**Background**

Hobby drivers of 1/10 scale cars steer large, grippy tyres through mud, puddles and snow. The small steering servos they fit run out of force, overheat or let water in. We need a standard-size waterproof steering servo, sold with its horn, for about 20,000 cars a year. We make components for many brands: we mould plastics and rubber, machine bar and plate, stamp, cast, cut gears and assemble electronics. Regular suppliers cover motors, bearings, sintered and forged parts, fasteners, heat treatment and plating.

**Goals**

- Stall torque 2.94 N·m (30 kg·cm) and 460°/s unloaded, both at 7.4 V.
- Steady work at 0.96 N·m: a 4 kg pull at a link 24 mm from the axis, for ten minutes on end. The outside stays below 70 °C in 25 °C air.
- 180° of controlled travel. The servo must survive being driven past it.
- No more than 1° of free play at the horn.
- Works cost of at most 16 US dollars, with horn.

**Constraints**

- Four chassis fixings at 49.5 × 10 mm, in holes of 4.3 mm. Some cars have a closed opening of 42 × 20.5 mm in a 2 mm plate.
- At most 31 mm deep below the mounting face and 25 mm high above it, horn and screw included.
- At most 80 g with horn and lead.
- Output to the common 25-tooth spline, 5.9 mm across, with an M3 centre screw. The horn takes M3 ball links at 20 and 24 mm.
- Supply of 6.0 to 8.4 V from the receiver, with command pulses of 500 to 2,500 µs. The three-contact JR plug, at 2.54 mm pitch, bears 3.5 A steadily and 5 A in peaks.
- IP67.

---

**What the steering asks for**

Stall torque at the 24 mm link is 2.94 / 0.024 = 122 N; steady work is 0.96 / 0.024 = 40 N. Stall sizes the teeth, shafts and stops. Steady work sizes the heat path. The chassis opening caps the case near 20 mm wide, so I take 20 × 40.4 mm. With 1.25 mm side walls, 17.5 mm is left inside for gears and motor.

**A motor small enough to stand under the gears**

A 16 × 20 mm coreless brushed motor gives 16.8 mN·m at stall and 20,300 rpm free at 7.4 V. An iron-cored rotor is heavier, and its inertia reaches the output multiplied by the ratio squared. A brushless motor needs a three-phase bridge and rotor sensing, which the cost aim doesn't favour.

The ratio follows from speed: 20,300 rpm / 252 = 80.6 rpm, or 483°/s. A winding for 19,300 rpm would give just 460°/s and leave nothing for the drag of grease and seal. At the controller's limit of 4.8 A the motor gives 16.6 mN·m, and torque is then 16.6 mN·m × 252 × 0.73 = 3.05 N·m, taking 73 % for the train's efficiency. The motor stands upright with its face 22.6 mm above the base, and the gears fill the space above.

**Four stages folded onto three axes**

Three stages would need about 6.3:1 each. At the last centre distance of 10.85 mm, that makes an output wheel of 10.85 × 6.3 / 7.3 = 9.4 mm pitch radius, and only 8.75 mm is free. Four stages fit: 9:49, 13:44, 10:47 and 11:32. The first and third gears share the centre axis, and the second sits over the motor. Its wheel is hat-shaped, so that it covers the hood that holds its lower bush.

The output tooth force at stall is 2.94 N·m / 8.07 mm = 364 N, on a module of 0.5 and a face of 4.5 mm. I estimate about 600 MPa in the tooth roots at stall, which rules out brass and plastic. The train is case-hardened 16MnCr5, except the brass motor pinion, which sees only 12 N.

The centre pin turns with the third gear in two brass bushes. Just below the third pinion it bends with 207 N × 4.8 mm / 1.46 mm³ = 680 MPa, so it is hardened 100Cr6, ground to 2.46 mm. A 2 mm pin would see about 1,270 MPa.

**Holding the output where it is pushed**

A bearing below the output gear would add 3 mm of height and crowd the position sensor. I put the lower 6 × 10 × 3 bearing inside the gear, on a hollow post. Its middle is then only 0.75 mm below the middle of the teeth. The upper one sits in the cover's boss. The sensor's shaft rises through the post into the gear, so the controller reads the output itself. A potentiometer does this for less than a magnetic encoder.

The lower bearing carries most of the mesh force: 391 N × 7.45 / 8.2 = 355 N at stall. The link pulls at the arm's top, 10.4 mm above the middle of the upper bearing. Depending on its direction, that adds up to 122 N × 10.4 / 8.2 = 155 N below, and brings the upper bearing to about 310 N. The static rating of each is about 218 N. Steady work brings up to about 170 N, by estimate. The boss has no room for a larger bearing, and one in the gear would thin its 2.2 mm rim, so the overload at stall, up to 510 N on the lower one, stays open: plain bushes of the same size, and their friction, must be worked out.

A lug on the output gear meets two wedges in the cover 95° each side of centre, 5° beyond the controlled travel. At a lever of 6.7 mm, stall torque puts 440 N on a wedge. The running rotor's blow comes on top and is still to be calculated.

**Metal only where the heat is**

An all-plastic case would trap the motor's heat. An all-aluminium one would double the covers' weight and need each cover milled inside and out. The cost aim settles it: an extruded 6063 middle case surrounds the upper half of the motor, between two moulded PA6-GF30 covers. Heat-conducting silicone fills the 0.05 mm round the motor. Holding 0.96 N·m should heat the motor with about 2 W and bring the middle case near 60 °C; moving against it takes about 3.5 W.

A gear floor in the same metal would mean milling the case from solid. A moulded deck drops into a milled pocket instead, carrying motor, sensor, post and two bushes. At 20,000 a year the moulds pay for themselves. They ask for draft, walls near 1.2 mm, and core pins corrected after the first shots, because bush seats must hold within a few hundredths.

The output gear combines teeth, spline, lug and sensor socket, so it is metal injection moulded, then tapped, hardened and ground at the bearings. The other gears are turned and hobbed. Each steel pinion's turned-down teeth press into a toothed hole in its wheel, so the teeth carry the torque.

**Keeping water out of eight openings**

Each case joint has a silicone gasket 0.85 mm high in a 0.65 mm gland, a squeeze of 24 %. O-rings seal the output shaft and the plain shanks of the four case screws. A rubber grommet grips each lead core separately and is bonded to it, which also relieves strain.

**Current, wires and board**

The board lies beside the motor in the middle case. Its 12 A bridge covers the stall current, 4.85 A at 7.4 V. At 8.4 V that would be 5.5 A, too much for the plug, so the controller must cap the motor's current at 4.8 A. Stall still takes 4.8 A × 7.4 V = 36 W, so the controller must allow it for half a second, then hold 1.47 A, and reduce that above 70 °C at the motor. That firmware is still to be written. The lead has 22 AWG cores. Two motor wires and three sensor wires have slack loops, so they can be soldered with the case upside down and then folded in.

**The horn**

The horn is 6061 aluminium, slit and clamped on the spline by two opposed M2 screws, with an M3 screw on the axis. At the slit's relief hole the arm bends with 122 N × 15 mm / 27.8 mm³ = 66 MPa at stall.

**Bought parts**

Motor, potentiometer, bearings, O-rings, screws, plug and tie are bought.

**Building and opening it**

1. Press the gears together, and bond the centre pin into the third gear in a jig.
2. Fit bushes and potentiometer to the deck. Slide the first gear in from the side, then put the motor in from below and drive its two screws from above.
3. Press the deck into the middle case. Add the second gear, output gear and third gear, greased, then the top cover.
4. Turn it over, solder and varnish the board, and close the bottom cover with four long screws.

Those four screws release both covers, and a nick in the lower cover's rim helps to prise it off. The motor is bedded in, so replacing it means breaking the silicone.

**Check against the brief**

- Stall torque: 3.05 N·m by calculation, with the efficiency assumed and a margin of only 4 %; to be tested. That counts the full 7.4 V at the motor. The 2.94 N·m needs 4.61 A, so lead, plug and bridge may add 7.4 / 4.61 - 7.4 / 4.85 = 0.08 Ω before the servo falls short, and the lead's two cores take about 0.03 Ω of that. Both bearings can be over their static rating there, so the change to bushes must be settled before life under repeated stalls is tested. The loads above are for 2.94 N·m; at the current cap they are about 4 % higher, at 8.4 V too.
- Speed: 483°/s at the motor's free speed, 23°/s more than asked. Drag from grease and seal can therefore take 16.8 mN·m × 23 / 483 = 0.8 mN·m at the motor before the servo falls short. I estimate 0.05 mN·m for the seal; the grease's share is to be tested.
- Steady 0.96 N·m: not shown. The motor's rated 5.2 mN·m × 252 × 0.73 gives 0.957 N·m, so the train must prove better than 73 %, or the motor be rated higher. Ten minutes below 70 °C: to be tested. At 3.5 W the case would settle near 25 + 35 × 3.5 / 2 = 86 °C, so its warm-up has to be worked out first.
- Travel: stops and sensor leave room for 180°; its control is to be tested with the firmware. Surviving the stops: to be tested.
- Free play: the teeth give 0.24°; with bushes and bearings I estimate 0.75°. To be tested.
- Size: met, 27.7 mm of the 31 allowed below the mounting face and 21.9 mm of the 25 above it.
- Fixings, spline and link holes: met as drawn, with 4.3 mm holes at 49.5 × 10 mm, 25 teeth on 5.9 mm round an M3 thread, and M3 at 20 and 24 mm.
- Closed opening: the grommet makes the servo 42.9 mm long, so it won't go straight in. Tilted and lead first it should need 41.9 mm, which leaves 0.1 mm. To be tested; if it jams, the grommet's nose must be shortened.
- Mass: 68 g by estimate, within 80 g.
- Supply and pulses: the circuit is planned for both, but its layout isn't in the model yet; to be tested with the firmware.
- Plug current: 1.47 A steady, of 3.5 A allowed, is met. Stall at 8.4 V would draw 4.85 × 8.4 / 7.4 = 5.5 A, so the peak limit rests on the firmware's cap of 4.8 A, which leaves 0.2 A. The model contains no firmware; the cap is to be tested with it.
- IP67: to be tested.
- Cost: not costed; quotes and works times must be summed against the 16 US dollars. The brushed motor, potentiometer, extrusion and moulded covers serve it.

The deck is the other weak spot. At stall I expect its plate to lift about 0.2 mm and the last mesh to open by up to 0.16 mm, with the teeth still overlapping at a contact ratio near 1.08. Moulding errors can use that up, so the deck's ribs must be stiffened. If the last two centre distances close by about 0.03 mm, their teeth touch on both flanks; limits on the seats' positions must still be set.

design.py (build123d, millimetres) builds the pieces and their assembly, and ends with product, the parts list, where each made piece names the folder of its shop programs. Its other words: bodies: what moves as one, the first standing still; joins: how the copies of a body hold; joints: a tree, each at 0 in the pose drawn; flexible: thin and springy; couples: gears, screws, belts and cables; cables: drawn only; order: each copy with the way it comes from, and how far; show: about six seconds of the product at work; in_place: wound, tied or threaded where it sits; yearly: how many are made in a year; spec: the ratings, loads, sizes and flows of such a product; drives: what moves each axis; tools: tool points with their payload; tolerances: datums, sizes and fits that matter, by piece. Part 1 of 2:

FILE: design.py
"""Standard-size waterproof servo, 30 kg cm at 7.4 V: coreless motor, four spur stages, 25T clamping horn."""

import math

from build123d import *


# Case: x across, y along toward the output, heights from the base
WIDTH, LENGTH, CORNER = 20, 40.4, 1.6
BAND_BOTTOM, BAND_TOP, SHOULDER, TOP, BOSS_TOP = 11.2, 25.2, 38.1, 40.4, 41.8
WALL, ROOF = 1.25, 1.2  # side walls; floor and shoulder of the covers
DRAFT, PIN_DRAFT = 0.5, 0.7  # on walls; on core pins and bosses
EDGE, BLEND = 0.3, 0.2  # radius on the covers' outer edges; on tabs and ribs
PLAY, FIT = 0.05, 0.1  # a side: on pilots; between moulded and milled faces
SCREW_INSET = 2.8
SCREW_X, SCREW_Y = WIDTH / 2 - SCREW_INSET, LENGTH / 2 - SCREW_INSET
SCREW_D, SCREW_L, SCREW_THREAD_L, SCREW_HEAD_D = 2, 32, 8, 4.2  # tightened to 100 N: 14 MPa under the head
SCREW_HOLE, SCREW_PILOT, SCREW_BOSS, PILOT_DEPTH = 2.2, 1.6, 1.8, 8

# Case joints: each gasket hugs a spigot of the middle case, and the cover's lip closes its gland
SPIGOT_INSET, SPIGOT_H, SPIGOT_WALL, SPIGOT_LEAD_IN = WALL + FIT, 1.4, 0.5, 0.15
LIP, GLAND_DEPTH, GASKET_W, GASKET_H = 0.45, 0.65, 0.7, 0.85  # squeezed 24 %, the gland 84 % full

# Gear train: module, the pinion's teeth and shift, the wheel's teeth and shift, backlash; 252:1 in all
STAGES = [(0.3, 9, 0.45, 49, -0.45, 0.05), (0.3, 13, 0.6, 44, -0.07, 0.03), (0.3, 10, 0.45, 47, 0.08, 0.025), (0.5, 11, 0.55, 32, -0.35, 0.02)]
PINIONS = [(module, teeth, shift, 0) for module, teeth, shift, *_ in STAGES]
WHEELS = [(module, *wheel) for module, _, _, *wheel in STAGES]
PRESSURE_ANGLE, ROOT_FILLET = 20, 0.3  # the fillet's least height, in modules
OUTPUT_Y, LAST_CENTRES, OTHER_CENTRES = 9.9, 10.85, 8.7
CENTRE_Y = OUTPUT_Y - LAST_CENTRES
MOTOR_Y = CENTRE_Y - OTHER_CENTRES
WHEEL_Z = [25.05, 26.55, 33.65, 28.7]  # underside of each stage's wheel
WHEEL_FACE = [1, 1.7, 2.8, 4.5]  # 0.45 or more between faces that pass each other; the gears float 0.2
# Compound gears' pinions: stage, height of the lower end, length, the stub's length and diameter, the thrust collars' diameter
FIRST_PINION = (1, 24.9, 3.6, 1, 4.3, 3.4)
SECOND_PINION = (2, 29.9, 6.7, 1.8, 3.4, 2.4)  # solid, with a journal at each end
THIRD_PINION = (3, 28.55, 8.05, 2.8, 5.8, 3.4)  # its stub points up
COLLAR, STUB_PRESS = 0.15, 0.02  # the collars' height; on the diameter. The stub's teeth carry the torque
HAT_D, HAT_BORE, HAT_ROOF = 9.6, 7.6, 1.8  # the second wheel covers the motor hood
MOTOR_PINION_Z, MOTOR_PINION_L, MOTOR_PINION_BORE = 24.3, 2, 1.45
PIN_D, PIN_BUSH_BORE, CENTRE_PIN_L, CENTRE_PIN_Z = 2.46, 2.47, 16, 22.8  # ground and reamed; the pin turns with the third gear
FIRST_BORE, THIRD_BORE = 2.53, 2.5  # reamed: the first gear's play outlasts hardening and pressing; the third's is filled with retaining compound
PINION_JOURNAL_D, JOURNAL_BUSH_BORE, PINION_JOURNAL_L = 1.985, 2, 2.1  # the second gear's, ground and reamed
PIN_LEAD_IN, PIN_END_ROOM = 0.3, 0.25
PIN_BUSH_D, JOURNAL_BUSH_D, BUSH_L, BUSH_PRESS, BUSH_LEAD_IN, BUSH_BOSS = 4.5, 4, 2.2, 0.04, 0.2, 6.7  # knurled outside
BUSH_FLANGE_D, BUSH_FLANGE_T = 5.3, 0.4  # of the pin bushes
DECK_BUSH_Z, HOOD_BUSH_Z, COVER_BUSH_Z = 22.65, 27.6, 36.7
BUSH_BAND, BEARING_BAND, POST_BAND, NOSE_BAND = (-0.05, 0.03), (-0.08, 0.035), (-0.06, 0.02), (-0.04, 0.04)  # under and over, on the moulded seats' diameters

# Output gear and its two MR106 bearings
BEARING_BORE, BEARING_D, BEARING_W, INNER_RING_D, OUTER_RING_BORE = 6, 10, 3, 7.2, 8.6
UPPER_BEARING_Z, BEARING_SEAT, GEAR_SEAT = 36.9, 9.97, 9.99  # the outer rings are pressed in on the bench
JOURNAL_D, POST_D, END_FLOAT = 5.995, 5.99, 0.15  # the inner rings slide on, so closing the case puts no load on the balls
HUB_D, RING_RELIEF = 6.6, 0.3
SPLINE_TEETH, SPLINE_D, SPLINE_ROOT, SPLINE_LAND = 25, 5.9, 5.3, 0.08  # standard 25T servo spline
SPLINE_Z, SPLINE_TOP = 41.3, 46
SHAFT_THREAD, SHAFT_THREAD_L, SHAFT_CORE, SHAFT_CORE_L, SHAFT_SINK = 3, 5.5, 2.5, 7.5, 3.7
SOCKET_W, SOCKET_FLATS, SOCKET_TOP = 3.05, 1.9, 35.1  # drives the potentiometer
SOCKET_RIB_R, SOCKET_RIB_L, SOCKET_RIB_PITCH, SOCKET_BITE = 0.25, 1.3, 1.6, 0.03  # four short ribs bite the end of its brass flats and leave no backlash
STOP_LUG_W, STOP_LUG_REACH, STOP_LUG_TOP = 2.4, 8.1, 36.5
TRAVEL, STOP_ANGLE = 90, 95  # each way: the controller's range, and the hard stops
SEAL_CORD, SEAL_ROOM_D, SEAL_ROOM_H = 1, 7.65, 1.2

# Top cover
TAB_W, TAB_SPAN, TAB_Z, TAB_T = 17.2, 54.6, 27.7, 3
MOUNT_ALONG, MOUNT_ACROSS, MOUNT_HOLE, MOUNT_SLOT = 49.5, 10, 4.3, 3.6  # standard-size servo mounting pattern; a closed chassis opening is 42 x 20.5, entered lead first
RIB_W, RIB_ROOT, RIB_TIP = 1.5, 3.4, 0.8
CROWN_W, CROWN_FOOT_Y, CROWN_TOP_Y, CROWN_DRAFT = 18.6, -16.7, -15.1, 3
CROWN_CEILING = COVER_BUSH_Z + BUSH_L
BOSS_D, SHAFT_HOLE = 13, 6.2
LABEL_W, LABEL_L, LABEL_Y, LABEL_R, LABEL_RECESS, LABEL_T = 15.6, 10.6, -8.8, 0.5, 0.3, 0.2
OMEGA_Y, OMEGA_R, OMEGA_W, OMEGA_DEPTH = -1.3, 3.3, 0.8, 0.25
STOP_NOSE, STOP_NOSE_T, STOP_ROOT_T, STOP_Z = 5.3, 1.3, 4.6, WHEEL_Z[2]  # wedges on the side walls, clear of the bearing's way in
INNER_RIB = 1
KEEPER_X, KEEPER_Y = 6.7, 3.7  # a rib on each side wall, in the nook between the wheels

# Middle case
BAND_WALL, BAY_R = 2.1, 1
GROOVES, GROOVE_PITCH, GROOVE_W, GROOVE_DEPTH = 6, 2, 1, 0.3
PANEL_HALF, PANEL_STEP, GROOVE_CUTTER = 6.4, 0.6, 10  # the plain panel widens upward
POCKET_INSET, POCKET_CORNER = SPIGOT_INSET + SPIGOT_WALL, 2  # milled for the deck and for the board
SEAT_D, SEAT_RING, SEAT_GAP = 16.1, 9.5, 9.2  # heat-conducting silicone beds the motor in it; the deck locates the motor
SCREW_WAY, LUG_R, LUG_MOUTH, PROFILE_R = 2.25, 2.5, 1.4, 0.4  # screw channels

# Bottom cover
NOTCH_H, NOTCH_R, NOTCH_WALL, NOTCH_BLEND = 1.9, 2.2, 1, 0.5
NICK_W, NICK_H = 1.2, 0.8
SCREW_SEAL_CORD, SCREW_SEAL_D, SCREW_SEAL_H = 0.6, 2.9, 0.75  # it seals on the screw's plain shank
LEDGE_X, LEDGE_Y, LEDGE_T, MOTOR_ROOM = 6.9, (-1.6, 11.5), 1.2, 0.15

# Gear deck
DECK_FOOT, DECK_UNDER, DECK_TOP, DECK_RIM = 22.6, 23.3, 24.7, BAND_TOP + SPIGOT_H + FIT  # the top cover's bosses stand on the rim
RIM_GAP = (-13, 7.3)  # the first wheel slides in through it
CRUSH_R, CRUSH_BITE = 0.5, 0.02  # six ribs centre the deck in its pocket
HOOD_BORE, HOOD_CEILING, HOOD_TOP = 4.6, 26.6, 29.65
FIRST_WHEEL_ROOM, POST_FOOT_D, POST_BORE, BRACE_PITCH, BRACE_TOP = 7.8, 9, 3.2, 3.4, 28.25
DECK_RIB_X, DECK_RIB_Y, DECK_RIB_H = 7.1, (0, 14.4), 2.7  # under the plate's edges, inside the bay
GATE_X, GATE_Y, GATE_NOTCH_D = 8.7, -2.5, 2.5  # the gate is cut off in a round notch of the plate's edge, clear of the pocket's wall
POT_POST_D, POT_PILOT, MOTOR_PAD_W, MOTOR_SCREW_HOLE = 3.4, 1.4, 3.8, 1.8

# Motor and potentiometer
MOTOR_D, MOTOR_L, MOTOR_SHAFT, MOTOR_NOSE_D, MOTOR_NOSE_H, MOTOR_FRONT, MOTOR_EDGE = 16, 20, 1.5, 6, 1, 3, 0.4
MOTOR_SCREW_X, MOTOR_SCREW_D, MOTOR_SCREW_L, MOTOR_THREAD_L = 5.5, 1.6, 4, 2.6
TERMINAL_X, TERMINAL_H = 5, 0.7
POT_W, POT_H, POT_EAR_X, POT_EAR_T, POT_NOSE_D, POT_NOSE_H, POT_SHAFT = 8.4, 4.2, 6, 1, 4.2, 1.4, 3
POT_FLATS, POT_LUG_PITCH, POT_LUG_L, POT_SCREW_D, POT_SCREW_L = 1.8, 1.8, 1.2, 1.7, 5

# Control board
BOARD_Z, BOARD_T, BOARD_W, BOARD_END, BOARD_EAR_END, BOARD_NOTCH = 12.1, 1, 16, 18.2, -3.2, 1.6
WIRE_NOTCH_W, WIRE_NOTCH_END = 5.2, 0.3
LEAD_PAD_Y, LEAD_PAD_PITCH, INNER_PAD_Y = 14.7, 2.2, 1.5

# Lead, grommet and plug
CORE_D, MOTOR_WIRE_D, POT_WIRE_D = 1.4, 1.1, 0.7  # 22, 24 and 30 AWG
WIRE_BEND, BOARD_LOOP = 3.35, 4  # radii in the inner wires' slack loops
LEAD_Z, GROMMET_NECK, GROMMET_FOOT, GROMMET_SQUEEZE = 7.8, 7, 1.7, 0.2
GROMMET_FLANGE, GROMMET_NOSE, GROMMET_BROW = 0.7, 2.5, 1.6
CORE_HOLE, CORE_PITCH = 1.3, 1.8  # the parted cores are gripped and bonded one by one: seal and strain relief
PLUG_L, PLUG_W, PLUG_T, PLUG_PITCH, PLUG_KEY, PLUG_KEY_L = 14, 7.9, 2.6, 2.54, 0.6, 9.5  # JR servo plug
PLUG_AT, PLUG_ANGLE = (28.6, -6), -75
FAR_LOOP, NEAR_LOOP, LOOP_R = (20.2, 20.9, 2.2), (32, -17, 4.8), 4.4
WAIST, WAIST_ANGLE, STRAND_PITCH = (27.9, 0.6, 3.8), 11, 1.45
TIE_W, TIE_T, TIE_TWIST, TIE_TAIL = 2.2, 0.4, 2.6, 5.5

# Horn: the arm lies along -x
HORN_Z, HORN_HUB_D, HORN_H, ARM_W, ARM_T, ARM_BLEND = 43.2, 15, 5.6, 6.8, 3.8, 4
LINK_HOLES, LINK_THREAD, LINK_BOSS_D, LINK_BOSS_H, LINK_SINK = (20, 24), 3, 5.6, 1.8, 3.4
HORN_RECESS_D, HORN_RECESS_H, HORN_HOLE = 8.2, 1, 3.2
SLIT_W, SLIT_END, SLIT_HOLE = 0.9, 9, 2.5
CLAMP_X, CLAMP_Z, CLAMP_SEAT, CLAMP_THREAD, CLAMP_HOLE, CLAMP_L = 5.4, 2.1, 2.5, 2, 2.2, 6
POCKET_W, POCKET_H, POCKET_R = 5, 4.4, 0.8
SPLINE_PLAY, LINK_WAIST_R = 0.02, 1.3
OUTPUT_ANGLE = 90  # mid travel: the stop lug points along +y
HORN_ANGLE = OUTPUT_ANGLE - 3 * 360 / SPLINE_TEETH

UP = (Align.CENTER, Align.CENTER, Align.MIN)
DOWN = (Align.CENTER, Align.CENTER, Align.MAX)
SCREW_PLACES = [(sx * SCREW_X, sy * SCREW_Y) for sx in (-1, 1) for sy in (-1, 1)]


def level(z):
    return Plane.XY.offset(z)


def polar(radius, degrees):
    return radius * math.cos(math.radians(degrees)), radius * math.sin(math.radians(degrees))


def lean(height, draft=DRAFT):
    return height * math.tan(math.radians(draft))


def tip_diameter(gear):
    module, teeth, shift, _ = gear
    return module * (teeth + 2 + 2 * shift)


def root_radius(gear):
    module, teeth, shift, _ = gear
    return module * (teeth / 2 - 1.25 + shift)


def flank(gear, tip_d=None, less=0.0):
    """One involute flank from the root fillet to the tip, as (radius, degrees from the tooth's middle); less thins the tooth."""
    module, teeth, shift, backlash = gear
    pressure, pitch = math.radians(PRESSURE_ANGLE), module * teeth / 2
    base = pitch * math.cos(pressure)
    start, tip = max(base, root_radius(gear) + ROOT_FILLET * module), ((tip_d or tip_diameter(gear)) - less) / 2
    thickness = module * (math.pi / 2 + 2 * shift * math.tan(pressure)) - backlash - less
    involute = lambda angle: math.tan(angle) - angle
    half = lambda r: math.degrees(thickness / 2 / pitch + involute(pressure) - involute(math.acos(min(base / r, 1))))
    return [(r, half(r)) for r in (start, (start + tip) / 2, tip)]


def gear_outline(gear):
    """An involute spur gear with round roots and one tooth on +x."""
    points, teeth = flank(gear), gear[1]
    (start, foot), (tip, _), step = points[0], points[-1], 360 / teeth
    rising, falling = ([polar(r, side * a) for r, a in points] for side in (-1, 1))
    with BuildLine(mode=Mode.PRIVATE) as tooth:
        ThreePointArc(*rising)
        ThreePointArc(rising[-1], (tip, 0), falling[-1])
        ThreePointArc(*falling)
        ThreePointArc(falling[0], polar(root_radius(gear), step / 2), polar(start, step - foot))
    outline = Face(Wire([edge.rotate(Axis.Z, k * step) for k in range(teeth) for edge in tooth.edges()]))
    return outline if outline.normal_at().Z > 0 else -outline


def spline_points(play=0.0):
    """The corners of the 25T serration, with one tooth on +x."""
    step, land = 360 / SPLINE_TEETH, math.degrees(SPLINE_LAND / SPLINE_D)
    tip, root = SPLINE_D / 2 + play, SPLINE_ROOT / 2 + play
    tooth = [(root, land - step / 2), (tip, -land), (tip, land), (root, step / 2 - land)]
    return [polar(r, k * step + a) for k in range(SPLINE_TEETH) for r, a in tooth]


def joint_outline(inset):
    """So far inside the case's outline, with its corners about the case screws."""
    with BuildSketch() as outline:
        RectangleRounded(WIDTH - 2 * inset, LENGTH - 2 * inset, SCREW_INSET - inset)
    return outline.sketch


def pocket_outline(inset=0.0):
    with BuildSketch() as outline:
        RectangleRounded(WIDTH - 2 * (POCKET_INSET + inset), LENGTH - 2 * (POCKET_INSET + inset), POCKET_CORNER - inset)
    return outline.sketch


def corner_notches(radius):
    """Open to the corners, and round about the case screws."""
    with BuildSketch() as notches:
        with GridLocations(2 * (SCREW_X + radius), 2 * (SCREW_Y + radius), 2, 2):
            RectangleRounded(4 * radius, 4 * radius, radius)
    return notches.sketch


def crown_outline(inset=0.0):
    """The raised top: square at the motor end, round about the output."""
    with BuildSketch() as outline:
        with Locations((0, OUTPUT_Y)):
            Circle(CROWN_W / 2 - inset)
            Rectangle(CROWN_W - 2 * inset, OUTPUT_Y - CROWN_FOOT_Y - inset, align=(Align.CENTER, Align.MAX))
    return outline.sketch


def make_top_cover():
    with BuildPart() as crown:
        extrude(level(SHOULDER) * crown_outline(), TOP - SHOULDER, taper=CROWN_DRAFT)
        slope = Plane((0, CROWN_FOOT_Y, SHOULDER), z_dir=(0, TOP - SHOULDER, CROWN_FOOT_Y - CROWN_TOP_Y))
        split(bisect_by=slope, keep=Keep.TOP)
        fillet(crown.edges().group_by(Axis.Z)[-1] + crown.faces().sort_by(Axis.Y)[0].edges().group_by(Axis.Z)[1], EDGE)
    with BuildPart() as room:
        extrude(level(BAND_TOP) * joint_outline(WALL), SHOULDER - ROOF - BAND_TOP, taper=DRAFT)
        extrude(level(BAND_TOP) * joint_outline(LIP), GLAND_DEPTH)
        extrude(level(UPPER_BEARING_Z) * crown_outline(WALL), CROWN_CEILING - UPPER_BEARING_Z, taper=CROWN_DRAFT)
        chamfer(room.edges().group_by(Axis.Z)[-1].sort_by(Axis.Y)[0], WALL)
        with Locations(*[(x, y, DECK_RIM) for x, y in SCREW_PLACES]):
            Cone(SCREW_BOSS, SCREW_BOSS + lean(TOP - DECK_RIM, PIN_DRAFT), TOP - DECK_RIM, align=UP, mode=Mode.SUBTRACT)
        with BuildSketch(level(UPPER_BEARING_Z)):  # bearing housing and bush bosses, tied by a rib
            with Locations((0, OUTPUT_Y)):
                Circle(BEARING_D / 2 + ROOF)
            with Locations((0, CENTRE_Y), (0, MOTOR_Y)):
                Circle(BUSH_BOSS / 2)
            with Locations((0, MOTOR_Y)):
                Rectangle(INNER_RIB, OUTPUT_Y - MOTOR_Y, align=(Align.CENTER, Align.MIN))
        extrude(amount=TOP - UPPER_BEARING_Z, mode=Mode.SUBTRACT)
        with BuildSketch(level(TOP)):  # the two hard stops, square to the lug's flanks
            face = STOP_LUG_W / 2 - lean(TOP - STOP_LUG_TOP)
            with Locations(Location((0, OUTPUT_Y), OUTPUT_ANGLE - STOP_ANGLE)):
                Polygon((STOP_NOSE, -face), (STOP_NOSE, -face - STOP_NOSE_T), (CROWN_W / 2, -face - STOP_ROOT_T), (CROWN_W / 2, -face), align=None)
            mirror(about=Plane.YZ)
        extrude(amount=STOP_Z - TOP, dir=(0, 0, 1), taper=DRAFT, mode=Mode.SUBTRACT)
    with BuildPart() as keepers:  # they reach down inside the spigot and hold the deck's edges in their pocket
        foot, reach = DECK_TOP + PLAY, WIDTH / 2 - WALL + FIT - KEEPER_X
        with BuildSketch(level(foot)):
            with Locations(*[(side * (KEEPER_X + reach / 2), KEEPER_Y) for side in (-1, 1)]):
                Rectangle(reach, INNER_RIB)
        extrude(amount=TOP - ROOF - foot, taper=-DRAFT)
        with BuildSketch(level(foot)):
            Rectangle(WIDTH, LENGTH)
            add(pocket_outline(FIT), mode=Mode.SUBTRACT)
        extrude(amount=DECK_RIM - foot, mode=Mode.SUBTRACT)
    with BuildPart() as tabs:
        with BuildSketch(level(TAB_Z)):
            Rectangle(TAB_W, TAB_SPAN)
        extrude(amount=TAB_T, taper=DRAFT)
        fillet(tabs.edges() - tabs.edges().group_by(Axis.Z)[0], BLEND)
        with Locations((0, 0, TAB_Z)), GridLocations(MOUNT_ACROSS, MOUNT_ALONG, 2, 2):
            Cone(MOUNT_HOLE / 2, MOUNT_HOLE / 2 + lean(TAB_T), TAB_T, align=UP, mode=Mode.SUBTRACT)
        with BuildSketch(level(TAB_Z + TAB_T)):
            with GridLocations(MOUNT_ACROSS, MOUNT_ALONG + MOUNT_HOLE, 2, 2):
                Rectangle(MOUNT_SLOT, MOUNT_HOLE)
        extrude(amount=-TAB_T, taper=DRAFT, mode=Mode.SUBTRACT)
    with BuildPart() as ribs:
        with BuildSketch(level(TAB_Z)):
            Rectangle(RIB_W + 2 * lean(TAB_T), TAB_SPAN)
        extrude(amount=TAB_T + RIB_ROOT + 1, taper=DRAFT)
        for end in (-1, 1):
            fall = (0, end * (RIB_ROOT - RIB_TIP), (TAB_SPAN - LENGTH) / 2)
            split(bisect_by=Plane((0, end * LENGTH / 2, TAB_Z + TAB_T + RIB_ROOT), z_dir=fall), keep=Keep.BOTTOM)
        fillet(ribs.edges().filter_by_position(Axis.Z, TAB_Z + TAB_T + RIB_TIP - BLEND, TOP), BLEND)
    with BuildPart() as cover:
        with BuildSketch(level(TAB_Z), mode=Mode.PRIVATE) as parting:
            RectangleRounded(WIDTH, LENGTH, CORNER)
        extrude(parting.sketch, SHOULDER - TAB_Z, taper=DRAFT)
        fillet(cover.edges().group_by(Axis.Z)[-1], EDGE)
        extrude(parting.sketch, BAND_TOP - TAB_Z)
        add([crown.part, tabs.part, ribs.part])
        with Locations((0, OUTPUT_Y, TOP)):
            Cone(BOSS_D / 2, BOSS_D / 2 - lean(BOSS_TOP - TOP, CROWN_DRAFT), BOSS_TOP - TOP, align=UP)
        fillet(cover.edges().group_by(Axis.Z)[-1], EDGE)
        with BuildSketch(level(TOP)):
            with Locations((0, LABEL_Y)):
                RectangleRounded(LABEL_W, LABEL_L, LABEL_R)
        extrude(amount=-LABEL_RECESS, mode=Mode.SUBTRACT)
        with BuildSketch(level(TOP)):  # omega groove over the centre pin
            with Locations((0, OMEGA_Y)):
                Circle(OMEGA_R)
                Rectangle(WIDTH, OMEGA_W, align=(Align.CENTER, Align.MAX))
                Circle(OMEGA_R - OMEGA_W, mode=Mode.SUBTRACT)
                Rectangle(2 * (OMEGA_R - OMEGA_W), OMEGA_R, align=(Align.CENTER, Align.MAX), mode=Mode.SUBTRACT)
            with Locations((0, OMEGA_Y - OMEGA_W)):
                Rectangle(WIDTH, OMEGA_R, align=(Align.CENTER, Align.MAX), mode=Mode.SUBTRACT)
        extrude(amount=-OMEGA_DEPTH, mode=Mode.SUBTRACT)
        add(room.part, mode=Mode.SUBTRACT)
        add(keepers.part)
        with Locations((0, OUTPUT_Y, UPPER_BEARING_Z)):  # bearing seat with its lead-in, seal room, shaft hole
            Cylinder(BEARING_SEAT / 2, BEARING_W, align=UP, mode=Mode.SUBTRACT)
            Cone(BEARING_SEAT / 2 + EDGE, BEARING_SEAT / 2, EDGE, align=UP, mode=Mode.SUBTRACT)
            Cylinder(SEAL_ROOM_D / 2, BEARING_W + SEAL_ROOM_H, align=UP, mode=Mode.SUBTRACT)
            Cylinder(SHAFT_HOLE / 2, BOSS_TOP - UPPER_BEARING_Z, align=UP, mode=Mode.SUBTRACT)
            with Locations((0, 0, BEARING_W)):
                Cone(SEAL_ROOM_D / 2 + EDGE / 2, SEAL_ROOM_D / 2, EDGE, align=UP, mode=Mode.SUBTRACT)
        for y, seat, pin in ((CENTRE_Y, PIN_BUSH_D - BUSH_PRESS, PIN_D), (MOTOR_Y, JOURNAL_BUSH_D - BUSH_PRESS, PINION_JOURNAL_D)):
            with Locations((0, y, UPPER_BEARING_Z)):  # bush seats
                Cylinder(seat / 2, CROWN_CEILING - UPPER_BEARING_Z, align=UP, mode=Mode.SUBTRACT)
                Cone(seat / 2 + EDGE / 2, seat / 2, EDGE, align=UP, mode=Mode.SUBTRACT)
                Cylinder(pin / 2 + EDGE, CROWN_CEILING + PIN_END_ROOM - UPPER_BEARING_Z, align=UP, mode=Mode.SUBTRACT)
        with Locations((0, CENTRE_Y, COVER_BUSH_Z)):
            Cylinder(BUSH_FLANGE_D / 2 + PLAY, BUSH_FLANGE_T, align=UP, mode=Mode.SUBTRACT)
        with Locations(*[(x, y, DECK_RIM) for x, y in SCREW_PLACES]):
            Cone(SCREW_PILOT / 2 + lean(PILOT_DEPTH, PIN_DRAFT), SCREW_PILOT / 2, PILOT_DEPTH, align=UP, mode=Mode.SUBTRACT)
            Cone(SCREW_HOLE / 2, SCREW_PILOT / 2, EDGE, align=UP, mode=Mode.SUBTRACT)
    return cover.part


def make_label():
    with BuildPart() as label:
        with BuildSketch():
            RectangleRounded(LABEL_W - 4 * PLAY, LABEL_L - 4 * PLAY, LABEL_R)
        extrude(amount=LABEL_T)
    return label.part


def band_profile(seat_d=SEAT_D):
    """The extruded section: motor seat, electronics bay and screw channels."""
    with BuildSketch() as ring:
        with Locations((0, MOTOR_Y)):
            Circle(SEAT_RING)
            Rectangle(SEAT_GAP, LENGTH, mode=Mode.SUBTRACT)
    with BuildSketch() as bay:
        with Locations((0, MOTOR_Y)):
            RectangleRounded(WIDTH - 2 * BAND_WALL, LENGTH / 2 - BAND_WALL - MOTOR_Y, BAY_R, align=(Align.CENTER, Align.MIN))
        add(ring.sketch, mode=Mode.SUBTRACT)
        with Locations((-SCREW_X, SCREW_Y), (SCREW_X, SCREW_Y)):
            Circle(LUG_R, mode=Mode.SUBTRACT)
        with Locations((0, MOTOR_Y)):
            Circle(seat_d / 2)
        for x, y in SCREW_PLACES:  # each channel opens toward the nearer axis
            with Locations(Location((x, y), math.degrees(math.atan2((OUTPUT_Y if y > 0 else MOTOR_Y) - y, -x)))):
                Circle(SCREW_WAY / 2)
                Rectangle(2 * LUG_R, LUG_MOUTH, align=(Align.MIN, Align.CENTER))
        off_screws = lambda v: min(math.dist((v.X, v.Y), p) for p in SCREW_PLACES) > SCREW_D
        fillet(bay.vertices().filter_by(off_screws), PROFILE_R)
    with BuildSketch() as profile:
        RectangleRounded(WIDTH, LENGTH, CORNER)
        add(bay.sketch, mode=Mode.SUBTRACT)
    return profile.sketch


def groove_rows():
    """Each groove's height, and the y at which the slotting cutter leaves the side face."""
    first = (BAND_BOTTOM + BAND_TOP - (GROOVES - 1) * GROOVE_PITCH) / 2
    return [(first + k * GROOVE_PITCH, PANEL_HALF + k * PANEL_STEP) for k in range(GROOVES)]


GROOVE_RUN_OUT = math.sqrt(GROOVE_DEPTH * (GROOVE_CUTTER - GROOVE_DEPTH))


def make_middle_case():
    foot, head = BAND_BOTTOM - SPIGOT_H, BAND_TOP + SPIGOT_H
    with BuildPart() as band:
        extrude(level(foot) * joint_outline(SPIGOT_INSET), head - foot)  # spigots
        chamfer(band.edges().group_by(Axis.Z)[0] + band.edges().group_by(Axis.Z)[-1], SPIGOT_LEAD_IN)
        with BuildSketch(level(BAND_BOTTOM)):
            RectangleRounded(WIDTH, LENGTH, CORNER)
        extrude(amount=BAND_TOP - BAND_BOTTOM)
        extrude(level(foot) * band_profile(), head - foot, mode=Mode.INTERSECT)
        extrude(level(DECK_UNDER) * pocket_outline(), head - DECK_UNDER, mode=Mode.SUBTRACT)
        extrude(level(foot) * pocket_outline(), BOARD_Z + BOARD_T - foot, mode=Mode.SUBTRACT)
        for z, panel in groove_rows():
            with BuildSketch(level(z - GROOVE_W / 2)):
                Rectangle(WIDTH + 2, LENGTH + 2)
                RectangleRounded(WIDTH - 2 * GROOVE_DEPTH, LENGTH - 2 * GROOVE_DEPTH, CORNER - GROOVE_DEPTH, mode=Mode.SUBTRACT)
                Rectangle(WIDTH + 2, 2 * (panel + GROOVE_RUN_OUT), mode=Mode.SUBTRACT)
                with GridLocations(WIDTH + GROOVE_CUTTER - 2 * GROOVE_DEPTH, 2 * (panel + GROOVE_RUN_OUT), 2, 2):
                    Circle(GROOVE_CUTTER / 2)
            extrude(amount=GROOVE_W, mode=Mode.SUBTRACT)
    return band.part


def make_case_gasket():
    line = joint_outline(SPIGOT_INSET - GASKET_W / 2).wire()
    with BuildPart() as gasket:
        with BuildSketch(Plane(line @ 0, x_dir=(0, 0, 1), z_dir=line % 0)):
            SlotOverall(GASKET_H, GASKET_W)
        sweep(path=line)
    return gasket.part


def board_outline():
    """Two ears reach round the motor, a notch passes the sensor's wires, and the far corners clear the case screws."""
    with BuildSketch() as outline:
        with Locations((0, BOARD_EAR_END)):
            Rectangle(BOARD_W, BOARD_END - BOARD_EAR_END, align=(Align.CENTER, Align.MIN))
        with Locations((0, MOTOR_Y)):
            Circle(MOTOR_D / 2 + 0.5, mode=Mode.SUBTRACT)
        with Locations((0, WIRE_NOTCH_END)):
            RectangleRounded(WIRE_NOTCH_W, WIRE_NOTCH_W, 0.6, align=(Align.CENTER, Align.MAX), mode=Mode.SUBTRACT)
        with Locations((-SCREW_X, SCREW_Y), (SCREW_X, SCREW_Y)):
            Circle(BOARD_NOTCH, mode=Mode.SUBTRACT)
    return outline.sketch


def make_control_board():
    with BuildPart() as board:
        extrude(board_outline(), BOARD_T)
    return board.part


def make_bottom_cover():
    boss_top = BAND_BOTTOM - SPIGOT_H - FIT
    with BuildPart() as motor_room:
        with Locations((0, MOTOR_Y, DECK_FOOT - MOTOR_L - MOTOR_ROOM)):
            Cylinder(MOTOR_D / 2 + MOTOR_ROOM, NOTCH_H, align=UP)
        fillet(motor_room.edges().group_by(Axis.Z)[0], MOTOR_EDGE + MOTOR_ROOM)
    with BuildPart() as room:
        extrude(level(BAND_BOTTOM) * joint_outline(WALL), ROOF - BAND_BOTTOM, taper=DRAFT)
        extrude(level(BAND_BOTTOM) * joint_outline(LIP), -GLAND_DEPTH)
        with Locations(*SCREW_PLACES):
            Cone(NOTCH_R + lean(boss_top, PIN_DRAFT), NOTCH_R, boss_top, align=UP, mode=Mode.SUBTRACT)
        extrude(corner_notches(NOTCH_R + NOTCH_WALL), NOTCH_H + NOTCH_WALL, mode=Mode.SUBTRACT)  # steps over the corner notches
        add(motor_room.part)
    with BuildPart() as ledges:  # they rise inside the spigot and keep the board in its pocket
        reach = WIDTH / 2 - WALL / 2 - LEDGE_X
        with BuildSketch(level(ROOF / 2)):
            with Locations(*[(side * (LEDGE_X + reach / 2), y) for side in (-1, 1) for y in LEDGE_Y]):
                Rectangle(reach, LEDGE_T)
        extrude(amount=BOARD_Z - PLAY - ROOF / 2, taper=DRAFT)
        with BuildSketch(level(boss_top)):
            Rectangle(WIDTH, LENGTH)
            add(pocket_outline(FIT), mode=Mode.SUBTRACT)
        extrude(amount=BOARD_Z - boss_top, mode=Mode.SUBTRACT)
    with BuildPart() as cover:
        with BuildSketch(level(BAND_BOTTOM)):
            RectangleRounded(WIDTH, LENGTH, CORNER)
        extrude(amount=-BAND_BOTTOM, taper=DRAFT)
        extrude(corner_notches(NOTCH_R), NOTCH_H, mode=Mode.SUBTRACT)  # for the screw heads
        uprights = cover.edges().filter_by(GeomType.LINE).filter_by(lambda e: abs(e.center().Z - NOTCH_H / 2) < PLAY)
        fillet(uprights.filter_by(lambda e: math.dist((abs(e.center().X), abs(e.center().Y)), (SCREW_X, SCREW_Y)) > SCREW_INSET), NOTCH_BLEND)
        fillet(cover.edges().group_by(Axis.Z)[0], EDGE)
        add(room.part, mode=Mode.SUBTRACT)
        add(ledges.part)
        with Locations(*[(x, y, NOTCH_H) for x, y in SCREW_PLACES]):
            Cone(SCREW_HOLE / 2, SCREW_HOLE / 2 + lean(boss_top - NOTCH_H, PIN_DRAFT), boss_top - NOTCH_H, align=UP, mode=Mode.SUBTRACT)
            Cylinder(SCREW_SEAL_D / 2, SCREW_SEAL_H, align=UP, mode=Mode.SUBTRACT)
        with BuildSketch(level(BAND_BOTTOM)):  # notch for the grommet
            with Locations((0, LENGTH / 2)):
                Rectangle(GROMMET_NECK, 4 * WALL)
        extrude(amount=LEAD_Z - GROMMET_FOOT - BAND_BOTTOM, taper=DRAFT, mode=Mode.SUBTRACT)
        with Locations((0, -LENGTH / 2, BAND_BOTTOM)):  # nick in the lip, to prise the cover off
            Box(NICK_W, 2 * LIP, NICK_H, align=DOWN, mode=Mode.SUBTRACT)
    return cover.part


def core_ways():
    with BuildSketch() as ways:
        with GridLocations(CORE_PITCH, 1, 3, 1):
            Circle(CORE_HOLE / 2)
    return ways.sketch


def make_grommet():  # about the lead's axis, with y = 0 on the case's end face
    width, foot, seam = GROMMET_NECK + 2 * GROMMET_SQUEEZE, GROMMET_FOOT + GROMMET_SQUEEZE, BAND_BOTTOM - LEAD_Z
    with BuildPart() as grommet:
        with Locations((0, 0, -foot)):  # the neck carries the cover's gland and lip across the notch
            Box(width, WALL, foot + seam - GLAND_DEPTH + GROMMET_SQUEEZE / 2, align=(Align.CENTER, Align.MAX, Align.MIN))
            Box(width, LIP, foot + seam, align=(Align.CENTER, Align.MAX, Align.MIN))
        with BuildSketch(Plane.XZ.offset(-GROMMET_FLANGE), Plane.XZ.offset(WALL)):
            with Locations((0, GROMMET_BROW)):
                RectangleRounded(GROMMET_NECK + 2 * GROMMET_FLANGE, GROMMET_BROW + GROMMET_FOOT + GROMMET_FLANGE, 0.5, align=(Align.CENTER, Align.MAX))
        extrude(amount=GROMMET_FLANGE)
        for y, half in ((GROMMET_FLANGE, GROMMET_BROW - 0.1), (GROMMET_NOSE, CORE_D)):
            with BuildSketch(Plane.XZ.offset(-y)):
                SlotCenterToCenter(2 * CORE_PITCH, 2 * half)
        loft()
        extrude(Plane.XZ * core_ways(), GROMMET_NOSE, both=True, mode=Mode.SUBTRACT)
    return grommet.part


def hood_window():
    """Where the first wheel, slid in from the side, reaches into the motor hood."""
    with BuildSketch() as window:
        with Locations((0, MOTOR_Y)):
            Circle(BUSH_BOSS / 2)
        with Locations((0, CENTRE_Y)):
            Rectangle(WIDTH, 2 * FIRST_WHEEL_ROOM, mode=Mode.INTERSECT)
    return window.sketch


def deck_outline(inset=0.0):
    with BuildSketch() as outline:
        add(pocket_outline(FIT + inset))
        add(corner_notches(SCREW_WAY / 2 + inset), mode=Mode.SUBTRACT)
    return outline.sketch


def make_gear_deck():
    bearing_z, post_top, pot_z = WHEEL_Z[3] - END_FLOAT, WHEEL_Z[3] + BEARING_W, DECK_UNDER - POT_H + POT_EAR_T
    with BuildPart() as post:  # carries the lower bearing
        with Locations((0, OUTPUT_Y, DECK_TOP)):
            Cone(POST_FOOT_D / 2, POST_FOOT_D / 2 - lean(BRACE_TOP - DECK_TOP, 2), BRACE_TOP - DECK_TOP, align=UP)
            Cone(INNER_RING_D / 2, INNER_RING_D / 2 - lean(bearing_z - DECK_TOP, 2), bearing_z - DECK_TOP, align=UP)
        split(bisect_by=Plane((0, CENTRE_Y + FIRST_WHEEL_ROOM, bearing_z), z_dir=(0, 1, -lean(1))), keep=Keep.TOP)
        with Locations((0, OUTPUT_Y, bearing_z)):
            Cylinder(POST_D / 2, post_top - bearing_z, align=UP)
        chamfer(post.edges().group_by(Axis.Z)[-1], EDGE)
    with BuildPart() as braces:  # they reach over the spigot, and lead the last mesh's force from the post into the cover's walls
        with BuildSketch(level(DECK_TOP)):
            with Locations((0, OUTPUT_Y)):
                Rectangle(INNER_RIB, LENGTH / 2 - WALL - PLAY - OUTPUT_Y, align=(Align.CENTER, Align.MIN))
                with GridLocations(1, BRACE_PITCH, 1, 2):
                    Rectangle(WIDTH - 2 * (WALL + PLAY), INNER_RIB)
        extrude(amount=BRACE_TOP - DECK_TOP, taper=DRAFT)
        ends = braces.edges().group_by(Axis.Z)[-1].filter_by(lambda e: e.length < INNER_RIB and math.dist((e.center().X, e.center().Y), (0, OUTPUT_Y)) > POST_D)
        chamfer(ends, EDGE)
        with BuildSketch(level(DECK_TOP)):
            Rectangle(WIDTH, LENGTH)
            add(deck_outline(), mode=Mode.SUBTRACT)
        extrude(amount=DECK_RIM - DECK_TOP, mode=Mode.SUBTRACT)
    with BuildPart() as crush_ribs:
        x, y = (size / 2 - POCKET_INSET + CRUSH_BITE - CRUSH_R for size in (WIDTH, LENGTH))
        with BuildSketch(level(DECK_UNDER)):
            with Locations((0, -y), (0, y), *[(side * x, axis) for side in (-1, 1) for axis in (MOTOR_Y, OUTPUT_Y)]):
                Circle(CRUSH_R)
        extrude(amount=DECK_TOP - DECK_UNDER)
        chamfer(crush_ribs.edges().group_by(Axis.Z)[0], EDGE)
    with BuildPart() as deck:
        with BuildSketch(level(DECK_UNDER)):
            add(deck_outline())
            with Locations((GATE_X, GATE_Y)):
                Circle(GATE_NOTCH_D / 2, mode=Mode.SUBTRACT)
        extrude(amount=DECK_TOP - DECK_UNDER)
        with BuildSketch(level(DECK_TOP)):  # rim
            add(deck_outline())
            add(deck_outline(INNER_RIB), mode=Mode.SUBTRACT)
            with Locations((0, RIM_GAP[0])):
                Rectangle(WIDTH, RIM_GAP[1] - RIM_GAP[0], align=(Align.CENTER, Align.MIN), mode=Mode.SUBTRACT)
        extrude(amount=DECK_RIM - DECK_TOP)
        with BuildSketch(level(DECK_FOOT)):  # bush boss, and the pad that the motor's face is screwed to
            with Locations((0, CENTRE_Y)):
                Circle(BUSH_BOSS / 2)
            with Locations((0, MOTOR_Y)):
                Circle(BUSH_BOSS / 2 + INNER_RIB)
                SlotCenterToCenter(2 * MOTOR_SCREW_X, MOTOR_PAD_W)
        extrude(amount=DECK_UNDER - DECK_FOOT)
        with Locations((-MOTOR_SCREW_X, MOTOR_Y, DECK_FOOT), (MOTOR_SCREW_X, MOTOR_Y, DECK_FOOT)):
            Cylinder(MOTOR_SCREW_HOLE / 2, DECK_TOP - DECK_FOOT, align=UP, mode=Mode.SUBTRACT)
        with BuildSketch(level(DECK_UNDER)):  # two ribs carry the post's moment past the gap in the rim
            with Locations((-DECK_RIB_X, DECK_RIB_Y[0]), (DECK_RIB_X, DECK_RIB_Y[0])):
                Rectangle(INNER_RIB, DECK_RIB_Y[1] - DECK_RIB_Y[0], align=(Align.CENTER, Align.MIN))
        extrude(amount=-DECK_RIB_H, taper=DRAFT)
        with Locations((-POT_EAR_X, OUTPUT_Y, pot_z), (POT_EAR_X, OUTPUT_Y, pot_z)):
            Cone(POT_POST_D / 2 - lean(POT_H), POT_POST_D / 2, DECK_UNDER - pot_z, align=UP)
            Cylinder(POT_PILOT / 2, DECK_TOP - pot_z, align=UP, mode=Mode.SUBTRACT)
        add([post.part, braces.part, crush_ribs.part])
        with Locations((0, OUTPUT_Y, DECK_UNDER)):
            Cylinder(POT_NOSE_D / 2 + PLAY, POT_NOSE_H + PLAY, align=UP, mode=Mode.SUBTRACT)
            Cone(POST_BORE / 2 + lean(post_top - DECK_UNDER), POST_BORE / 2, post_top - DECK_UNDER, align=UP, mode=Mode.SUBTRACT)
        with Locations((0, MOTOR_Y, DECK_TOP)):  # the motor hood carries the second gear's lower bush
            Cylinder(BUSH_BOSS / 2, HOOD_CEILING - DECK_TOP, align=UP)
        with Locations((0, MOTOR_Y, HOOD_CEILING)):
            Cone(BUSH_BOSS / 2, BUSH_BOSS / 2 - lean(HOOD_TOP - HOOD_CEILING, PIN_DRAFT), HOOD_TOP - HOOD_CEILING, align=UP)
        with Locations((0, MOTOR_Y, DECK_FOOT)):
            Cylinder(MOTOR_NOSE_D / 2 + PLAY / 2, MOTOR_NOSE_H + FIT, align=UP, mode=Mode.SUBTRACT)
            Cone(MOTOR_NOSE_D / 2 + EDGE, MOTOR_NOSE_D / 2, EDGE, align=UP, mode=Mode.SUBTRACT)
            Cone(HOOD_BORE / 2 + lean(HOOD_CEILING - DECK_FOOT), HOOD_BORE / 2, HOOD_CEILING - DECK_FOOT, align=UP, mode=Mode.SUBTRACT)
        extrude(level(DECK_FOOT) * hood_window(), HOOD_CEILING - DECK_FOOT, mode=Mode.SUBTRACT)
        with Locations((0, MOTOR_Y, HOOD_TOP)):
            seat = JOURNAL_BUSH_D - BUSH_PRESS
            Cylinder(seat / 2, HOOD_TOP - HOOD_BUSH_Z, align=DOWN, mode=Mode.SUBTRACT)
            Cone(seat / 2, seat / 2 + EDGE / 2, EDGE, align=DOWN, mode=Mode.SUBTRACT)
        with Locations((0, CENTRE_Y, DECK_TOP)):
            CounterBoreHole((PIN_BUSH_D - BUSH_PRESS) / 2, BUSH_FLANGE_D / 2 + PLAY, DECK_TOP - (DECK_BUSH_Z + BUSH_L - BUSH_FLANGE_T))
    return deck.part


def bush(outside, bore, flanged=False):
    """Its thrust face lies on z = 0."""
    with BuildPart() as part:
        Cylinder(outside / 2, BUSH_L, align=UP)
        chamfer(part.edges().group_by(Axis.Z)[-1], BUSH_LEAD_IN)
        if flanged:
            Cylinder(BUSH_FLANGE_D / 2, BUSH_FLANGE_T, align=UP)
        Cylinder(bore / 2, BUSH_L, align=UP, mode=Mode.SUBTRACT)
    return part.part


def make_pin_bush():
    return bush(PIN_BUSH_D, PIN_BUSH_BORE, flanged=True)


def make_journal_bush():
    return bush(JOURNAL_BUSH_D, JOURNAL_BUSH_BORE)


def make_centre_pin():
    with BuildPart() as pin:
        Cylinder(PIN_D / 2, CENTRE_PIN_L, align=UP)
        chamfer(pin.edges().filter_by(GeomType.CIRCLE), PIN_LEAD_IN)
    return pin.part


def make_motor_pinion():
    with BuildPart() as pinion:
        extrude(gear_outline(PINIONS[0]), MOTOR_PINION_L)
        Cylinder(MOTOR_PINION_BORE / 2, MOTOR_PINION_L, align=UP, mode=Mode.SUBTRACT)
    return pinion.part


def stub_pinion(stage, _, length, stub_l, stub_d, collar_d, bore=None):
    """A pinion between two plain thrust collars; next to z = 0 its teeth are turned down to a stub that is pressed into its wheel."""
    with BuildPart() as pinion:
        extrude(level(COLLAR) * gear_outline(PINIONS[stage]), length - 2 * COLLAR)
        with BuildSketch(level(COLLAR)):
            Circle(tip_diameter(PINIONS[stage]))
            Circle(stub_d / 2, mode=Mode.SUBTRACT)
        extrude(amount=stub_l, mode=Mode.SUBTRACT)
        Cylinder(collar_d / 2, length, align=UP)
        with Locations((0, 0, length / 2)):
            if bore:
                Cylinder(bore / 2, length, mode=Mode.SUBTRACT)
            else:
                Cylinder(PINION_JOURNAL_D / 2, length + 2 * PINION_JOURNAL_L)
                chamfer(pinion.edges().group_by(Axis.Z)[0] + pinion.edges().group_by(Axis.Z)[-1], PIN_LEAD_IN)
    return pinion.part


def make_first_pinion():
    return stub_pinion(*FIRST_PINION, FIRST_BORE)


def make_second_pinion():
    return stub_pinion(*SECOND_PINION)


def make_third_pinion():
    return stub_pinion(*THIRD_PINION, THIRD_BORE)


def stub_socket(pinion):
    """The corners of the toothed hole that grips a pinion's stub; it stays clear of the root fillets."""
    gear = PINIONS[pinion[0]]
    side, teeth = flank(gear, pinion[4], STUB_PRESS), gear[1]
    tooth = [*((r, -a) for r, a in side), (side[-1][0], 0), *side[::-1]]
    return [polar(r, k * 360 / teeth + a) for k in range(teeth) for r, a in tooth]


def plain_wheel(stage, pinion):
    with BuildPart() as wheel:
        extrude(gear_outline(WHEELS[stage]), WHEEL_FACE[stage])
        with BuildSketch():
            Polygon(*stub_socket(pinion), align=None)
        extrude(amount=WHEEL_FACE[stage], mode=Mode.SUBTRACT)
    return wheel.part


def make_first_wheel():
    return plain_wheel(0, FIRST_PINION)

HAT_H = SECOND_PINION[1] + COLLAR + SECOND_PINION[3] - WHEEL_Z[1]


def make_second_wheel():
    with BuildPart() as wheel:
        Cylinder(HAT_D / 2, HAT_H, align=UP)
        chamfer(wheel.edges().group_by(Axis.Z)[-1], EDGE)
        extrude(gear_outline(WHEELS[1]), WHEEL_FACE[1])
        Cylinder(HAT_BORE / 2, HAT_H - HAT_ROOF, align=UP, mode=Mode.SUBTRACT)
        with BuildSketch():
            Polygon(*stub_socket(SECOND_PINION), align=None)
        extrude(amount=HAT_H, mode=Mode.SUBTRACT)
    return wheel.part


def make_third_wheel():
    return plain_wheel(2, THIRD_PINION)


def make_output_gear(stock=0.0):
    """Heights from the base. With stock: the moulded blank, before it is tapped and its bearing seats are ground."""
    foot, face_top = WHEEL_Z[3], WHEEL_Z[3] + WHEEL_FACE[3]
    with BuildPart() as gear:
        extrude(level(foot) * gear_outline(WHEELS[3]), WHEEL_FACE[3])
        with Locations((0, 0, face_top)):
            Cylinder(JOURNAL_D / 2 + stock, SPLINE_Z - face_top, align=UP)
            chamfer(gear.edges().group_by(Axis.Z)[-1], BLEND + stock)  # lead-in for bearing and seal
            Cylinder(HUB_D / 2, UPPER_BEARING_Z - face_top, align=UP)
            Box(STOP_LUG_REACH, STOP_LUG_W, STOP_LUG_TOP - face_top, align=(Align.MIN, Align.CENTER, Align.MIN))  # stop lug
        with BuildSketch(level(SPLINE_Z - BLEND)):
            Polygon(*spline_points(), align=None)
        extrude(amount=SPLINE_TOP - SPLINE_Z + BLEND)
        with BuildSketch(Plane.XZ):  # lead-in for the horn
            with Locations((SPLINE_ROOT / 2 - 0.1, SPLINE_TOP)):
                Polygon((0, 0), (1, -1), (1, 0), align=None)
        revolve(axis=Axis.Z, mode=Mode.SUBTRACT)
        with Locations((0, 0, foot)):  # seat of the lower bearing and the sensor's socket
            Cylinder(GEAR_SEAT / 2 - stock, BEARING_W, align=UP, mode=Mode.SUBTRACT)
            Cone(BEARING_D / 2 + 0.2, BEARING_D / 2 - 0.2, 0.4, align=UP, mode=Mode.SUBTRACT)
            Cylinder(OUTER_RING_BORE / 2, BEARING_W + RING_RELIEF, align=UP, mode=Mode.SUBTRACT)
            Box(SOCKET_W, SOCKET_FLATS, SOCKET_TOP - foot, align=UP, mode=Mode.SUBTRACT)
        with Locations((0, 0, SOCKET_TOP)), GridLocations(SOCKET_RIB_PITCH, POT_FLATS + 2 * (SOCKET_RIB_R - SOCKET_BITE), 2, 2):
            Cylinder(SOCKET_RIB_R, SOCKET_RIB_L, align=DOWN)
        with Locations((0, 0, SPLINE_TOP)):
            CounterSinkHole(SHAFT_CORE / 2, SHAFT_SINK / 2, SHAFT_CORE_L, 90)
            if not stock:
                Hole(SHAFT_THREAD / 2, SHAFT_THREAD_L)
    return gear.part


def horn_outline():
    with BuildSketch() as outline:
        Circle(HORN_HUB_D / 2)
        SlotCenterPoint((-LINK_HOLES[1] / 2, 0), (0, 0), ARM_W)
        fillet(outline.vertices().filter_by(lambda v: -HORN_HUB_D / 2 < v.X < 0), ARM_BLEND)
    return outline.sketch


def link_bosses():
    """Under the arm, they lengthen the threads for the ball link."""
    with BuildSketch() as outline:
        with Locations(*[(-x, 0) for x in LINK_HOLES]):
            Circle(LINK_BOSS_D / 2)
        fillet(outline.vertices().filter_by(lambda v: abs(v.Y) > 1), LINK_WAIST_R)
    return outline.sketch


def make_horn():
    with BuildPart() as horn:
        Cylinder(HORN_HUB_D / 2, HORN_H, align=UP)
        chamfer(horn.edges().group_by(Axis.Z)[0], EDGE)
        extrude(level(HORN_H - ARM_T) * horn_outline(), ARM_T)
        extrude(level(HORN_H - ARM_T) * link_bosses(), -LINK_BOSS_H)
        with BuildSketch():  # socket for the 25T spline
            Polygon(*spline_points(SPLINE_PLAY), align=None)
        extrude(amount=SPLINE_TOP - HORN_Z, mode=Mode.SUBTRACT)
        Cone(SPLINE_ROOT / 2 + EDGE, SPLINE_ROOT / 2 - EDGE, 2 * EDGE, align=UP, mode=Mode.SUBTRACT)
        with Locations((0, 0, HORN_H)):
            CounterBoreHole(HORN_HOLE / 2, HORN_RECESS_D / 2, HORN_RECESS_H)
        with Locations(*[(-x, 0, HORN_H) for x in LINK_HOLES]):
            CounterSinkHole(LINK_THREAD / 2, LINK_SINK / 2, counter_sink_angle=90)
        with BuildSketch():  # slit and its relief hole
            with Locations((-SLIT_END, 0)):
                Circle(SLIT_HOLE / 2)
                Rectangle(SLIT_END + HORN_HUB_D, SLIT_W, align=(Align.MIN, Align.CENTER))
        extrude(amount=HORN_H, mode=Mode.SUBTRACT)
        with BuildSketch():  # pockets for the clamp screws' heads
            with Locations((CLAMP_X - POCKET_W / 2, -CLAMP_SEAT)):
                RectangleRounded(2 * POCKET_W, 2 * POCKET_W, POCKET_R, align=(Align.MIN, Align.MAX))
            with Locations((-CLAMP_X, CLAMP_SEAT)):
                RectangleRounded(POCKET_W, 2 * POCKET_W, POCKET_R, align=(Align.CENTER, Align.MIN))
        extrude(amount=POCKET_H, mode=Mode.SUBTRACT)
        for side in (-1, 1):
            with Locations(Plane((side * CLAMP_X, 0, CLAMP_Z), z_dir=(0, -side, 0))):
                Cylinder(CLAMP_THREAD / 2, HORN_HUB_D, mode=Mode.SUBTRACT)
                Cylinder(CLAMP_HOLE / 2, HORN_HUB_D, align=UP, mode=Mode.SUBTRACT)
    return horn.part


# Bought parts


def make_motor_can():  # front face on z = 0
    with BuildPart() as can:
        Cylinder(MOTOR_D / 2, MOTOR_L, align=DOWN)
        fillet(can.edges().filter_by(GeomType.CIRCLE), MOTOR_EDGE)
        Cylinder(MOTOR_NOSE_D / 2, MOTOR_NOSE_H, align=UP)
        with GridLocations(2 * MOTOR_SCREW_X, 1, 2, 1):
            Cylinder(MOTOR_SCREW_D / 2, MOTOR_THREAD_L, align=DOWN, mode=Mode.SUBTRACT)
        with Locations((0, 0, -MOTOR_FRONT)):  # air gap of the winding round the magnet, and the brush room
            Cylinder(7, MOTOR_L - MOTOR_FRONT - 1.5, align=DOWN, mode=Mode.SUBTRACT)
            Cylinder(5.7, MOTOR_L - MOTOR_FRONT - 5.5, align=DOWN)
        with Locations((0, 0, -MOTOR_L)):
            Cylinder(2, 0.6, align=DOWN)
            with GridLocations(2 * TERMINAL_X, 1, 2, 1):
                Box(1.4, 0.3, TERMINAL_H, align=DOWN)
        with Locations((0, 0, MOTOR_NOSE_H)):
            Cylinder(MOTOR_SHAFT / 2 + 0.02, MOTOR_L + 0.5, align=DOWN, mode=Mode.SUBTRACT)
    return can.part


def make_motor_rotor():  # shaft, commutator and the self-supporting copper basket
    with BuildPart() as rotor:
        with Locations((0, 0, 4 - MOTOR_L)):
            Cylinder(6.7, MOTOR_L - MOTOR_FRONT - 4.5, align=UP)
        with Locations((0, 0, 5 - MOTOR_L)):
            Cylinder(6, MOTOR_L, align=UP, mode=Mode.SUBTRACT)
        with Locations((0, 0, 1.6 - MOTOR_L)):
            Cylinder(1.3, 2.4, align=UP)
        with Locations((0, 0, 0.6 - MOTOR_L)):
            Cylinder(MOTOR_SHAFT / 2, MOTOR_PINION_Z + MOTOR_PINION_L - DECK_FOOT + MOTOR_L - 0.6, align=UP)
    return rotor.part


def make_potentiometer_body():  # front face on z = 0
    with BuildPart() as body:
        with BuildSketch():
            RectangleRounded(POT_W, POT_W, 1)
        extrude(amount=-POT_H)
        Cylinder(POT_NOSE_D / 2, POT_NOSE_H, align=UP)
        with BuildSketch(level(-POT_H)):
            SlotCenterToCenter(2 * POT_EAR_X, POT_POST_D)
            with GridLocations(2 * POT_EAR_X, 1, 2, 1):
                Circle(POT_SCREW_D / 2 + 0.1, mode=Mode.SUBTRACT)
        extrude(amount=POT_EAR_T)
        with Locations((0, -(POT_W + POT_LUG_L) / 2, POT_EAR_T - POT_H)), GridLocations(POT_LUG_PITCH, 1, 3, 1):
            Box(0.9, POT_LUG_L, 0.3)
        with Locations((0, 0, POT_NOSE_H)):
            Cylinder(POT_SHAFT / 2 + 0.02, POT_H, align=DOWN, mode=Mode.SUBTRACT)
    return body.part


def make_potentiometer_shaft():
    top, flats = SOCKET_TOP - 0.4 - DECK_UNDER, WHEEL_Z[3] + BEARING_W - DECK_UNDER
    with BuildPart() as shaft:
        with Locations((0, 0, top)):
            Cylinder(POT_SHAFT / 2, top + POT_H - POT_NOSE_H, align=DOWN)
        with Locations((0, 0, flats)), GridLocations(1, POT_FLATS + POT_SHAFT, 1, 2):
            Box(2 * POT_SHAFT, POT_SHAFT, top, align=UP, mode=Mode.SUBTRACT)
        chamfer(shaft.edges().group_by(Axis.Z)[-1], EDGE)
    return shaft.part


def ring(bore, outside, width):
    with BuildPart() as part:
        Cylinder(outside / 2, width, align=UP)
        Cylinder(bore / 2, width, align=UP, mode=Mode.SUBTRACT)
        chamfer(part.edges().filter_by(GeomType.CIRCLE), 0.1)
    return part.part


def make_bearing_inner_ring():
    return ring(BEARING_BORE, INNER_RING_D, BEARING_W)


def make_bearing_outer_ring():
    with BuildPart() as outer:
        add(ring(OUTER_RING_BORE, BEARING_D, BEARING_W))
        with Locations((0, 0, BEARING_W / 2)):
            Cylinder(OUTER_RING_BORE / 2 + 0.1, BEARING_W - 0.5)
            Cylinder(INNER_RING_D / 2 + 0.03, BEARING_W, mode=Mode.SUBTRACT)
    return outer.part


def o_ring(bore, cord):
    with BuildPart() as seal:
        Torus((bore + cord) / 2, cord / 2)
    return seal.part


def make_shaft_seal():
    return o_ring(BEARING_BORE, SEAL_CORD)


def make_screw_seal():
    return o_ring(SCREW_D, SCREW_SEAL_CORD)


def pan_screw(diameter, length, head_d, head_h, point, dome=0.55):
    """A cross-recessed pan head; point is the length of the tapered tip, dome the rounded share of the head's height."""
    with BuildPart() as screw:
        Cylinder(head_d / 2, head_h, align=UP)
        fillet(screw.edges().group_by(Axis.Z)[-1], dome * head_h)
        Cylinder(diameter / 2, length - point, align=DOWN)
        with Locations((0, 0, -length)):
            Cone(max(diameter / 2 - point, diameter / 10), diameter / 2, point, align=UP)
        for plane in (Plane.XZ, Plane.YZ):
            with BuildSketch(plane):
                Polygon((-0.1 * head_d, 0.25 * head_h), (0.1 * head_d, 0.25 * head_h), (0.3 * head_d, head_h), (-0.3 * head_d, head_h), align=None)
            extrude(amount=0.07 * head_d, both=True, mode=Mode.SUBTRACT)
    return screw.part


def make_case_screw():
    return pan_screw(SCREW_D, SCREW_L, SCREW_HEAD_D, 1.6, 1.6)


def make_motor_screw():
    return pan_screw(MOTOR_SCREW_D, MOTOR_SCREW_L, 3.2, 1.3, 0.2)


def make_potentiometer_screw():
    return pan_screw(POT_SCREW_D, POT_SCREW_L, 3.2, 1.41, 1.36)


def make_horn_screw():
    return pan_screw(SHAFT_THREAD, 6, 5.3, 1.8, 0.35, dome=0.7)


def make_clamp_screw():
    with BuildPart() as screw:
        Cylinder(3.8 / 2, CLAMP_THREAD, align=UP)
        Cylinder(CLAMP_THREAD / 2, CLAMP_L, align=DOWN)
        chamfer(screw.edges().group_by(Axis.Z)[0] + screw.edges().group_by(Axis.Z)[-1], 0.2)
        with BuildSketch(level(CLAMP_THREAD)):
            RegularPolygon(1.5 / 2, 6, major_radius=False)
        extrude(amount=-1.1, mode=Mode.SUBTRACT)
    return screw.part


def make_plug():  # on edge; the wires enter at x = 0
    with BuildPart() as plug:
        Box(PLUG_L, PLUG_T, PLUG_W, align=(Align.MIN, Align.CENTER, Align.MIN))
        with BuildSketch(Plane.YZ.offset(PLUG_L)):  # two chamfers key it
            with Locations((PLUG_T / 2, 0), (PLUG_T / 2, PLUG_W)):
                RegularPolygon(PLUG_KEY, 4)
        extrude(amount=-PLUG_KEY_L, mode=Mode.SUBTRACT)
        with Locations(*[(0, 0, PLUG_W / 2 + k * PLUG_PITCH) for k in (-1, 0, 1)]):
            Box(5, 1.7, 1.7, mode=Mode.SUBTRACT)  # crimp ends
            with Locations((PLUG_L, 0, 0)):
                Box(12, 0.9, 0.9, mode=Mode.SUBTRACT)  # contacts for 0.64 square pins
            with Locations((PLUG_L - 5, -PLUG_T / 2, 0)):
                Box(3, 0.8, 1.5, mode=Mode.SUBTRACT)  # latch windows
    return plug.part
